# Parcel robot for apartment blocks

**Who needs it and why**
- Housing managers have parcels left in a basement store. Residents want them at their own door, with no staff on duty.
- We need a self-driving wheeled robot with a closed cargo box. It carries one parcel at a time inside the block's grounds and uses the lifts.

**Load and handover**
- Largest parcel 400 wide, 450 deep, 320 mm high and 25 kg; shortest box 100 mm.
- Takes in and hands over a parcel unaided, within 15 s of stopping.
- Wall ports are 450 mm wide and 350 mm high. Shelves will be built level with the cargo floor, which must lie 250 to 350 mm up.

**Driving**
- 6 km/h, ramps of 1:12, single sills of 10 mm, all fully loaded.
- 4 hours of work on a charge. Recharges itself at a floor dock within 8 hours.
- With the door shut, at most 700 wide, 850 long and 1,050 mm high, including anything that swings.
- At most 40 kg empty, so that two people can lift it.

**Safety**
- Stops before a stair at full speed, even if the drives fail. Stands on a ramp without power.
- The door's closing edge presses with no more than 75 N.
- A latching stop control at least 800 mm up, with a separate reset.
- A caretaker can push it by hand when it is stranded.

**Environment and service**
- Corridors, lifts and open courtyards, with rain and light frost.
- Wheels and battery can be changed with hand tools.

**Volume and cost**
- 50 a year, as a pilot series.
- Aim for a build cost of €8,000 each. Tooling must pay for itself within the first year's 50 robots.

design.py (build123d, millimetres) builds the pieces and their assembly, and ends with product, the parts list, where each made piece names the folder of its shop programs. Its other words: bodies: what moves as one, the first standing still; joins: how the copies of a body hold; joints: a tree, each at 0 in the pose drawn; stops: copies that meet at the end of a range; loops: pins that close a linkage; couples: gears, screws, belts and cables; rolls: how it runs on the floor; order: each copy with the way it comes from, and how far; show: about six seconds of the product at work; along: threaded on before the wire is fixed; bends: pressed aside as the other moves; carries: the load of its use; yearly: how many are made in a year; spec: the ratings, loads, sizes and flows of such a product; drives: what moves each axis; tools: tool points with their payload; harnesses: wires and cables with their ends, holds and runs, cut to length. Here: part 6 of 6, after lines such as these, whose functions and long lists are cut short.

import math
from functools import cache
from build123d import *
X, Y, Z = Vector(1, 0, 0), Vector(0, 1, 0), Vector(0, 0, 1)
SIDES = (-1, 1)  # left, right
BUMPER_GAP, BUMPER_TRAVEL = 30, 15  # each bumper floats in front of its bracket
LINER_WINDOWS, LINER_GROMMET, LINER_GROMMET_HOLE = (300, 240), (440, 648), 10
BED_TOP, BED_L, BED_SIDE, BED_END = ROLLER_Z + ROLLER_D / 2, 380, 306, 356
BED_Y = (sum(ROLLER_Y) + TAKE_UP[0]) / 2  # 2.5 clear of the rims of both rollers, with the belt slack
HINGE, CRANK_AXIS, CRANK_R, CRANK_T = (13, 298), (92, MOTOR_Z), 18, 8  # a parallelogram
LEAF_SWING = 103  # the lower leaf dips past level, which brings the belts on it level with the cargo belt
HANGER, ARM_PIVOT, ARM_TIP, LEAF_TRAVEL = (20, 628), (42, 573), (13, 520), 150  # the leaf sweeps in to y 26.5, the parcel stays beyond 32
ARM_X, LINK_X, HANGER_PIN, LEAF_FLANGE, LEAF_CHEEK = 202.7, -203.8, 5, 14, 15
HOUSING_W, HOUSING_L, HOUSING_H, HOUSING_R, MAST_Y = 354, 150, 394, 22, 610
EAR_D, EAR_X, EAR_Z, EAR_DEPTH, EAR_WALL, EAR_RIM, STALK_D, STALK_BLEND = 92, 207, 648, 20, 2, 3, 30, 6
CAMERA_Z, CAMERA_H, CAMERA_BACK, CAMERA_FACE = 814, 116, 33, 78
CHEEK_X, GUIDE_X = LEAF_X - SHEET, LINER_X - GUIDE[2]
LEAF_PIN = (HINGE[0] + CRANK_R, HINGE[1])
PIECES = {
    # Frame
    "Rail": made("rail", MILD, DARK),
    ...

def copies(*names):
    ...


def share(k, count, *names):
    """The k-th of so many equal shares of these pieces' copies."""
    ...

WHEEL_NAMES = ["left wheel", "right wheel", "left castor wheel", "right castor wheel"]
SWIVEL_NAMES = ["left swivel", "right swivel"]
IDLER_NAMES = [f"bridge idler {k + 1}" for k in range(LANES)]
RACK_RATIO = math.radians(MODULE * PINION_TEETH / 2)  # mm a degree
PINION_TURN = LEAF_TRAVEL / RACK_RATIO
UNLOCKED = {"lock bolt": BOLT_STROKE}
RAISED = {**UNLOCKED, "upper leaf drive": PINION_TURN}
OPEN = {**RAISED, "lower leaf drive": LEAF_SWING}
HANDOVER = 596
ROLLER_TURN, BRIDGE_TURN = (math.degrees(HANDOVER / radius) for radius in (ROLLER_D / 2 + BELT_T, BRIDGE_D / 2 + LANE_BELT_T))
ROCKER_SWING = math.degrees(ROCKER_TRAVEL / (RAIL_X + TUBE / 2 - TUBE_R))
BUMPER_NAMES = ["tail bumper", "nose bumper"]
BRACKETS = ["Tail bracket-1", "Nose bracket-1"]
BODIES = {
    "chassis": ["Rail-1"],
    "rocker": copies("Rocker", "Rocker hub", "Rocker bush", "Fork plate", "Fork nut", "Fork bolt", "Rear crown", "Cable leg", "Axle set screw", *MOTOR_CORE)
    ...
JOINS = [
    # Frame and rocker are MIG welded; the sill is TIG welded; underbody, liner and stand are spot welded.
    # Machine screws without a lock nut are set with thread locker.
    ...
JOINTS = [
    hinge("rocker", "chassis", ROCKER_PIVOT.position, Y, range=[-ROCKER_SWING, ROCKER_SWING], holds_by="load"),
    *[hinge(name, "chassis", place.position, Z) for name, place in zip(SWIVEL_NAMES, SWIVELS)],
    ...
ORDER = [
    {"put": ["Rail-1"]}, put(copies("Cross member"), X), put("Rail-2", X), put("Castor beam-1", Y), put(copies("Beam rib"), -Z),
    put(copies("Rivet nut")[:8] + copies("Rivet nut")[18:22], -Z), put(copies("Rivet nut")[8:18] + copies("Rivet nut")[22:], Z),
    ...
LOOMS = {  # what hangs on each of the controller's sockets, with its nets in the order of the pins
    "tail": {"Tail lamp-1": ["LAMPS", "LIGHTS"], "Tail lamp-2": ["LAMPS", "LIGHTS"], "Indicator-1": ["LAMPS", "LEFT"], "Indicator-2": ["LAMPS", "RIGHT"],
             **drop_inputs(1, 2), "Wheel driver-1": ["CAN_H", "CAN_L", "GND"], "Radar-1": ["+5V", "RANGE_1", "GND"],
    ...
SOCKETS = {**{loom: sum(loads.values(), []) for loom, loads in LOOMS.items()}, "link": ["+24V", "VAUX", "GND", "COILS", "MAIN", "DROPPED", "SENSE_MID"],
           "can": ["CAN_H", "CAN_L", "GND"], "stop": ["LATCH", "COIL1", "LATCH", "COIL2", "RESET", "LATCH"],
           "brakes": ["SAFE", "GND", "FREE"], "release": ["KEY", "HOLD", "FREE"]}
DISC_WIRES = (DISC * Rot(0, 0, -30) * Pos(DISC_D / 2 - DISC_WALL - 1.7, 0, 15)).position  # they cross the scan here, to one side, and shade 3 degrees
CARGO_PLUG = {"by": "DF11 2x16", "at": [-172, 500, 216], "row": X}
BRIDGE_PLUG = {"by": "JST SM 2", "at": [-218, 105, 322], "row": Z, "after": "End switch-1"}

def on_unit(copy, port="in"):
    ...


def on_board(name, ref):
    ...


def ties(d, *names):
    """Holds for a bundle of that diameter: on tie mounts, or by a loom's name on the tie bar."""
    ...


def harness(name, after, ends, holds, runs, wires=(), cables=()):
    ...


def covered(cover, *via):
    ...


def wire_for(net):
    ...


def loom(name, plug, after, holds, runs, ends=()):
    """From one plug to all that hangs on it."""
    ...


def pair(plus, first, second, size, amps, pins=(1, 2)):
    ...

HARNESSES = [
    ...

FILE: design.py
    loom("nose", on_board("Controller", "J2"), "Battery-1",
         {**ties(4.9, "nose"), **ties(3.7, "nose -1", "nose middle", "nose 1"), **ties(2.1, "side -1", "side 1")},
         [["plug", 60, [-60, 602, 322], "nose"], ["nose", 135, [-75, 610, 220], "nose -1"], ["nose", 160, [-40, 630, 225], "nose middle", 116, "nose 1"],
          ["nose -1", 65, [-155, 602, 220], "Speaker-1"], ["nose", 120, [-40, 620, 245], "Radar-2"],
          ["nose middle", 115, [62, 640, 212], [88, 638, 240], "Safety edge-3"], ["nose", 105, [-75, 620, 250], "Safety edge-4"],
          *[[f"nose {i}", 115, [i * 168, 632, 216], f"Headlamp-{3 - k}"] for k, i in enumerate(SIDES, 1)],
          *[[f"nose {i}", 110, [i * 150, 600, 216], [i * 175, 578, 210], f"side {i}", 80, [i * 240, 560, 198], [i * 240, 556, 184], f"Drop sensor-{k}"]
            for k, i in enumerate(SIDES, 3)]]),
    harness("Cargo lead", "Battery-1", {"board": on_board("Controller", "J3"),
                                        "plug": {**CARGO_PLUG, "out": Y, "mates": "Cargo loom.plug", "after": "Cargo screw-1"}},
            ties(8, "cargo", "cargo beam"),
            [["board", 60, [-100, 606, 322], "cargo"], covered("braid", "cargo", 120, [-100, 604, 220], "cargo beam", 110, [-140, 540, 210], "plug")],
            [[net, f"board.{k}", f"plug.{k}", *wire_for(net)] for k, net in enumerate(SOCKETS["cargo"], 1)]),
    loom("cargo", {**CARGO_PLUG, "out": -Y, "mates": "Cargo lead.plug", "after": "Cargo screw-1", "fitted_in_place": True}, "End switch-1",  # laid on the bench
         {**ties(7.8, "liner front"), **ties(5.8, "liner middle", "liner rear"),
          **ties(5, "riser low", "riser middle", "riser high", "wall", "carrier"), **ties(4, "liner crank"), **ties(3.5, "liner door"),
          **ties(2.4, "track corner", "track front", "track middle", "track rear", "lock"), "roof": {"at": [-192, *LINER_GROMMET], "along": X}},
         [["plug", 80, "liner front", 83, "liner middle", 97, "liner rear"], ["liner rear", 80, "Lower motor-1"],
          covered("braid", "liner rear", 230, [-140, 215, 212], [-105, 135, 216], "carrier", 128, "Belt motor-1"),
          ["liner rear", 108, [-208, 200, 230], "liner crank"], ["liner crank", 55, [-214, 128, 238], "End switch-3"], ["liner crank", 80, "End switch-4"],
          covered("braid", "liner crank", 200, [-214, 110, 255], [-216, 80, 305], "liner door"), ["liner door", 95, [-216, 58, 412], "Door sensor-1"],
          ["liner door", 115, [-215, 46, 396], "Door sensor-2"], ["wall", 90, "Cargo sensor-1"],
          ["liner crank", 135, [-218, 132, 255], [-218, 155, 305], "Bridge motor-1"],
          covered("braid", "liner front", 140, [-200, 395, 222], [-215, 398, 255], "riser low", 128, "riser middle", 128, "riser high"),
          ["riser high", 116, [-223, 440, 625], [-218, *LINER_GROMMET], "roof"], ["roof", 108, "wall", 170, [-15, 440, 644], "Upper motor-1"],
          ["roof", 92, [-180, 425, 646], "lock", 90, "Door lock-1"],
          ["riser high", 82, [-216, 415, 592], "track corner", 92, "track front"], ["track front", 100, [-221, 235, 612], "End switch-2"],
          ["track front", 92, "track middle", 92, "track rear", 90, [-221, 65, 612], "End switch-1"]],
         {"Bridge motor-1": {**BRIDGE_PLUG, "out": Y, "mates": "Bridge lead.plug"},
          **{copy: {**on_unit(copy), "keyed": "labelled upper and lower"} for copy in copies("Door sensor")}}),
    harness("Bridge lead", "Pin nut-1",  # the left ramp then covers it
            {"motor": on_unit("Bridge motor-1"), "plug": {**BRIDGE_PLUG, "out": -Y, "mates": "Cargo loom.Bridge motor-1", "fitted_in_place": True}},
            {"cheek": {"by": "tape", "on": "Lower leaf-1", "at": [0.95 - CHEEK_X, HINGE[0] + 0.3, HINGE[1] + 7], "along": Z}, **ties(1.8, "liner hinge")},
            [["plug", 32, "liner hinge", 90, [-226, 36, 314], [-224, 16, 300], [-212, *HINGE], [-205, *HINGE], "cheek", 101, "motor"]],
            [[net, f"plug.{k}", f"motor.{k}", *wire_for(net)] for k, net in enumerate(LOOMS["cargo"]["Bridge motor-1"], 1)]),
    loom("mast", on_board("Controller", "J7"), "Battery-1", {"top": {"at": [0, 634, 850], "along": Z}, **ties(3.5, "mast")},
         [["plug", 95, [-115, 612, 428], "mast"], covered("braid", "mast", 475, [-90, 628, 530], [-10, 630, 570], [-10, 630, 760], "top"),
          *[["top", 50, [i * 9, 635, 878], f"Drop sensor-{k}"] for k, i in enumerate(SIDES, 5)]],
         {copy: {**on_unit(copy), "keyed": "labelled left and right"} for copy in LOOMS["mast"]}),
    loom("ears", on_board("Controller", "J6"), "Battery-1", ties(2.4, "ear low", "ear left", "ear middle", "ear right"),
         [["plug", 90, [-120, 592, 440], "ear low", 96, "ear left"], ["ear left", 225, [-70, 590, 630], [-100, 615, 648], [-140, MAST_Y, EAR_Z],
                                                                       "LED module-1"],
          ["ear left", 75, "ear middle", 150, [35, 567, 618], [50, 590, 642], "ear right", 190, [95, 605, 648], [108, 635, 640], [138, MAST_Y, EAR_Z],
           "LED module-2"]]),
    harness("Board link", "Battery-1", {"power": on_board("Power", "J4"), "controller": on_board("Controller", "J4")}, {},
            [["power", 85, [5, 615, 419], "controller"]],
            [[net, f"power.{k}", f"controller.{k}", f"AWG20 silicone {colour}", amps]
             for k, (net, colour, amps) in enumerate(zip(SOCKETS["link"], ("red", "orange", "black", "blue", "yellow", "white", "grey"),
                                                        (0.7, 2.2, 2.9, 0.1, 0.1, 0.1, 0.1)), 1)]),
    harness("Computer lead", "Battery-1", {"board": on_board("Power", "J5"), "unit": on_unit("Computer-1", "power")}, {},
            [["board", 88, [60, 606, 425], [84, 592, 445], "unit"]], pair("+12V", "board", "unit", "AWG20 silicone", 1.3)),
    harness("Router lead", "Battery-1", {"board": on_board("Power", "J6"), "unit": on_unit("Router-1", "power")}, {},
            [["board", 135, [128, 595, 440], "unit"]], pair("+12V", "board", "unit", "AWG22 silicone", 0.3)),
    harness("CAN lead", "Battery-1", {"board": on_board("Controller", "J5"), "unit": on_unit("Computer-1", "can")}, {},
            [covered("twisted", "board", 92, [-48, 600, 424], [-72, 594, 448], "unit")],
            [[net, f"board.{k}", f"unit.{k}", *wire_for(net)] for k, net in enumerate(SOCKETS["can"], 1)]),
    harness("Patch lead", "Battery-1", {"computer": on_unit("Computer-1", "net"), "router": on_unit("Router-1", "net")}, {},
            [["computer", 68, "router"]], cables=[{"kind": "Cat6", "d": 3.6, "from": "computer", "to": "router"}]),
    *[harness(f"Camera lead {k}", "Battery-1", {"computer": {**on_unit("Computer-1", f"camera {k}"), "keyed": "either port serves"},
                                                "camera": on_unit(f"Camera-{k}")}, {},
              [["computer", 340, [-i * 11, 595, 585], [-i * 11, MAST_Y + i * 18, 680], [-i * 10, MAST_Y - i * 18, 780], [-i * 4, MAST_Y + i * 15, CAMERA_Z],
                "camera"]],
              cables=[{"kind": "USB cable", "d": 3, "from": "computer", "to": "camera", "amps": 0.3}]) for k, i in enumerate(SIDES, 1)],
    harness("Scanner lead", "Battery-1", {"computer": on_unit("Computer-1", "scanner"), "scanner": on_unit("Scanner-1")}, {},
            [covered("twisted", "computer", 395, [0, 615, 600], [0, 580, 690], [0, 625, 760], [0, 605, 840], "scanner")],
            [[net, f"computer.{k}", f"scanner.{k}", *wire_for(net)] for k, net in enumerate(("DATA", "SPEED", "GND", "+5V"), 1)]),
    harness("Stop lead", "Battery-1", {"board": on_board("Power", "J7"), "stop button": on_unit("Stop button-1"), "reset button": on_unit("Reset button-1")},
            {"wall": {"by": "tape", "on": "Sensor disc-1", "at": DISC_WIRES, "along": Z}, **ties(3.5, "stop")},
            [["board", 95, [115, 612, 428], "stop"],
             covered("twisted", "stop", 570, [90, 628, 530], [5, 630, 570], [6, 620, 760], [9, 586, 850], [10, 585, 882], [30, 580, 885], "wall"),
             ["wall", 100, [30, 572, 905], [-10, 576, 904], "stop button"], ["wall", 62, [42, 574, 906], [26, 572, 905], "reset button"]],
            [[net, f"board.{k + 1}", f"{'stop' if k < 4 else 'reset'} button.{k % 4 + 1}", *wire_for(net)] for k, net in enumerate(SOCKETS["stop"])]),
]

product = {
    "name": "Apartment parcel robot",
    "yearly": 50,  # a pilot series
    "pieces": PIECES,
    "bodies": BODIES,
    "joins": JOINS,
    "joints": JOINTS,
    "loops": [{"between": ["upper leaf", "door arms"], "at": [0, *ARM_TIP], "axis": X},
              {"between": ["door link", "lower leaf"], "at": [-ARM_X, *LEAF_PIN], "axis": X}],
    "couples": [{"follows": "racks", "drive": "upper leaf drive", "ratio": RACK_RATIO, "between": ["Rack-2", "Pinion-2"]},
                {"follows": "rear roller", "drive": "belt drive", "between": ["Pulley-1", "Pulley-2"], "belt": "Toothed belt-1"},
                {"follows": "front roller", "drive": "rear roller", "between": ["Roller lagging-2", "Roller lagging-1"], "belt": "Cargo belt-1"},
                *[{"follows": name, "drive": "bridge roller", "between": [f"Bridge idler-{k}", "Bridge roller-1"], "belt": f"Bridge belt-{k}"}
                  for k, name in enumerate(IDLER_NAMES, 1)]],
    "stops": [*[{"joint": "lower leaf drive", "at": angle, "between": ["Lower leaf-1", f"Stop pin-{k}"]} for k, angle in enumerate((LEAF_SWING, 0), 1)],
              *[{"joint": "rocker", "at": -i * ROCKER_SWING, "between": [f"Fork plate-{k}", f"Rail-{k}"]} for k, i in enumerate(SIDES, 1)],
              *[{"joint": name, "at": travel, "between": [share(k, 2, piece)[0], BRACKETS[k - 1]]} for k, name in enumerate(BUMPER_NAMES, 1)
                for travel, piece in ((0, "Peg washer"), (BUMPER_TRAVEL, "Bumper carrier"))],
              *[{"joint": "upper leaf drive", "at": angle, "between": ["Hanger pin-1", "Liner left-1"]} for angle in (0, PINION_TURN)],
              {"joint": "lock bolt", "at": 0, "between": ["Lock bolt-1", "Track-1"]}],
    "bends": [[pad, skin] for k, skin in enumerate(copies("Tail bumper", "Nose bumper"), 1) for pad in share(k, 2, "Bumper pad")],
    "drives": [*[{"joint": WHEEL_NAMES[k - 1], "by": [f"Stator-{k}", f"Magnet ring-{k}"], "rated": 3.5, "peak": 8, "speed": 1270, "brake": True}
                 for k in (1, 2)],  # 6 km/h
               {"joint": "lock bolt", "by": ["Door lock-1", "Lock bolt-1"], "rated": 0.8, "peak": 8, "speed": 100},
               {"joint": "upper leaf drive", "by": ["Upper motor-1", "Upper motor shaft-1"], "rated": 0.65, "peak": 0.7, "speed": 340,
                "brake": True},  # 52 N, 74 mm/s
               {"joint": "lower leaf drive", "by": ["Lower motor-1", "Lower motor shaft-1"], "rated": 2, "peak": 2.1, "speed": 55, "brake": True},
               {"joint": "belt drive", "by": ["Belt motor-1", "Belt motor shaft-1"], "rated": 3, "peak": 3.1, "speed": 330},  # 95 mm/s
               {"joint": "bridge roller", "by": ["Bridge motor-1", "Bridge roller-1"], "rated": 1.2, "peak": 1.4, "speed": 410}],  # 90 N, 95 mm/s
    "rolls": {"along": Y, "wheels": [[name, f"Tyre-{k}"] for k, name in enumerate(WHEEL_NAMES, 1)]},
    "tools": [{"on": "Bed-1", "at": [0, BED_Y, BED_TOP], "payload_kg": 25}],
    "carries": [{"on": ["Bed-1"], "newtons": 245}],
    "order": ORDER,
    "harnesses": HARNESSES,
    "show": [{"move": {"roll": 400}, "seconds": 1},
             {"move": {name: 180 for name in SWIVEL_NAMES}, "seconds": 0.5},
             {"move": {"roll": 0}, "seconds": 1},
             {"move": UNLOCKED, "seconds": 0.1},
             {"move": RAISED, "seconds": 2.1},
             {"move": OPEN, "seconds": 1.9},
             {"move": {"belt drive": ROLLER_TURN, "bridge roller": BRIDGE_TURN, "parcel": HANDOVER}, "seconds": 6.3, "steady": True}],
    "spec": {"grams": 30000, "volts": 25.6, "watts": 80, "run_hours": 4},
}
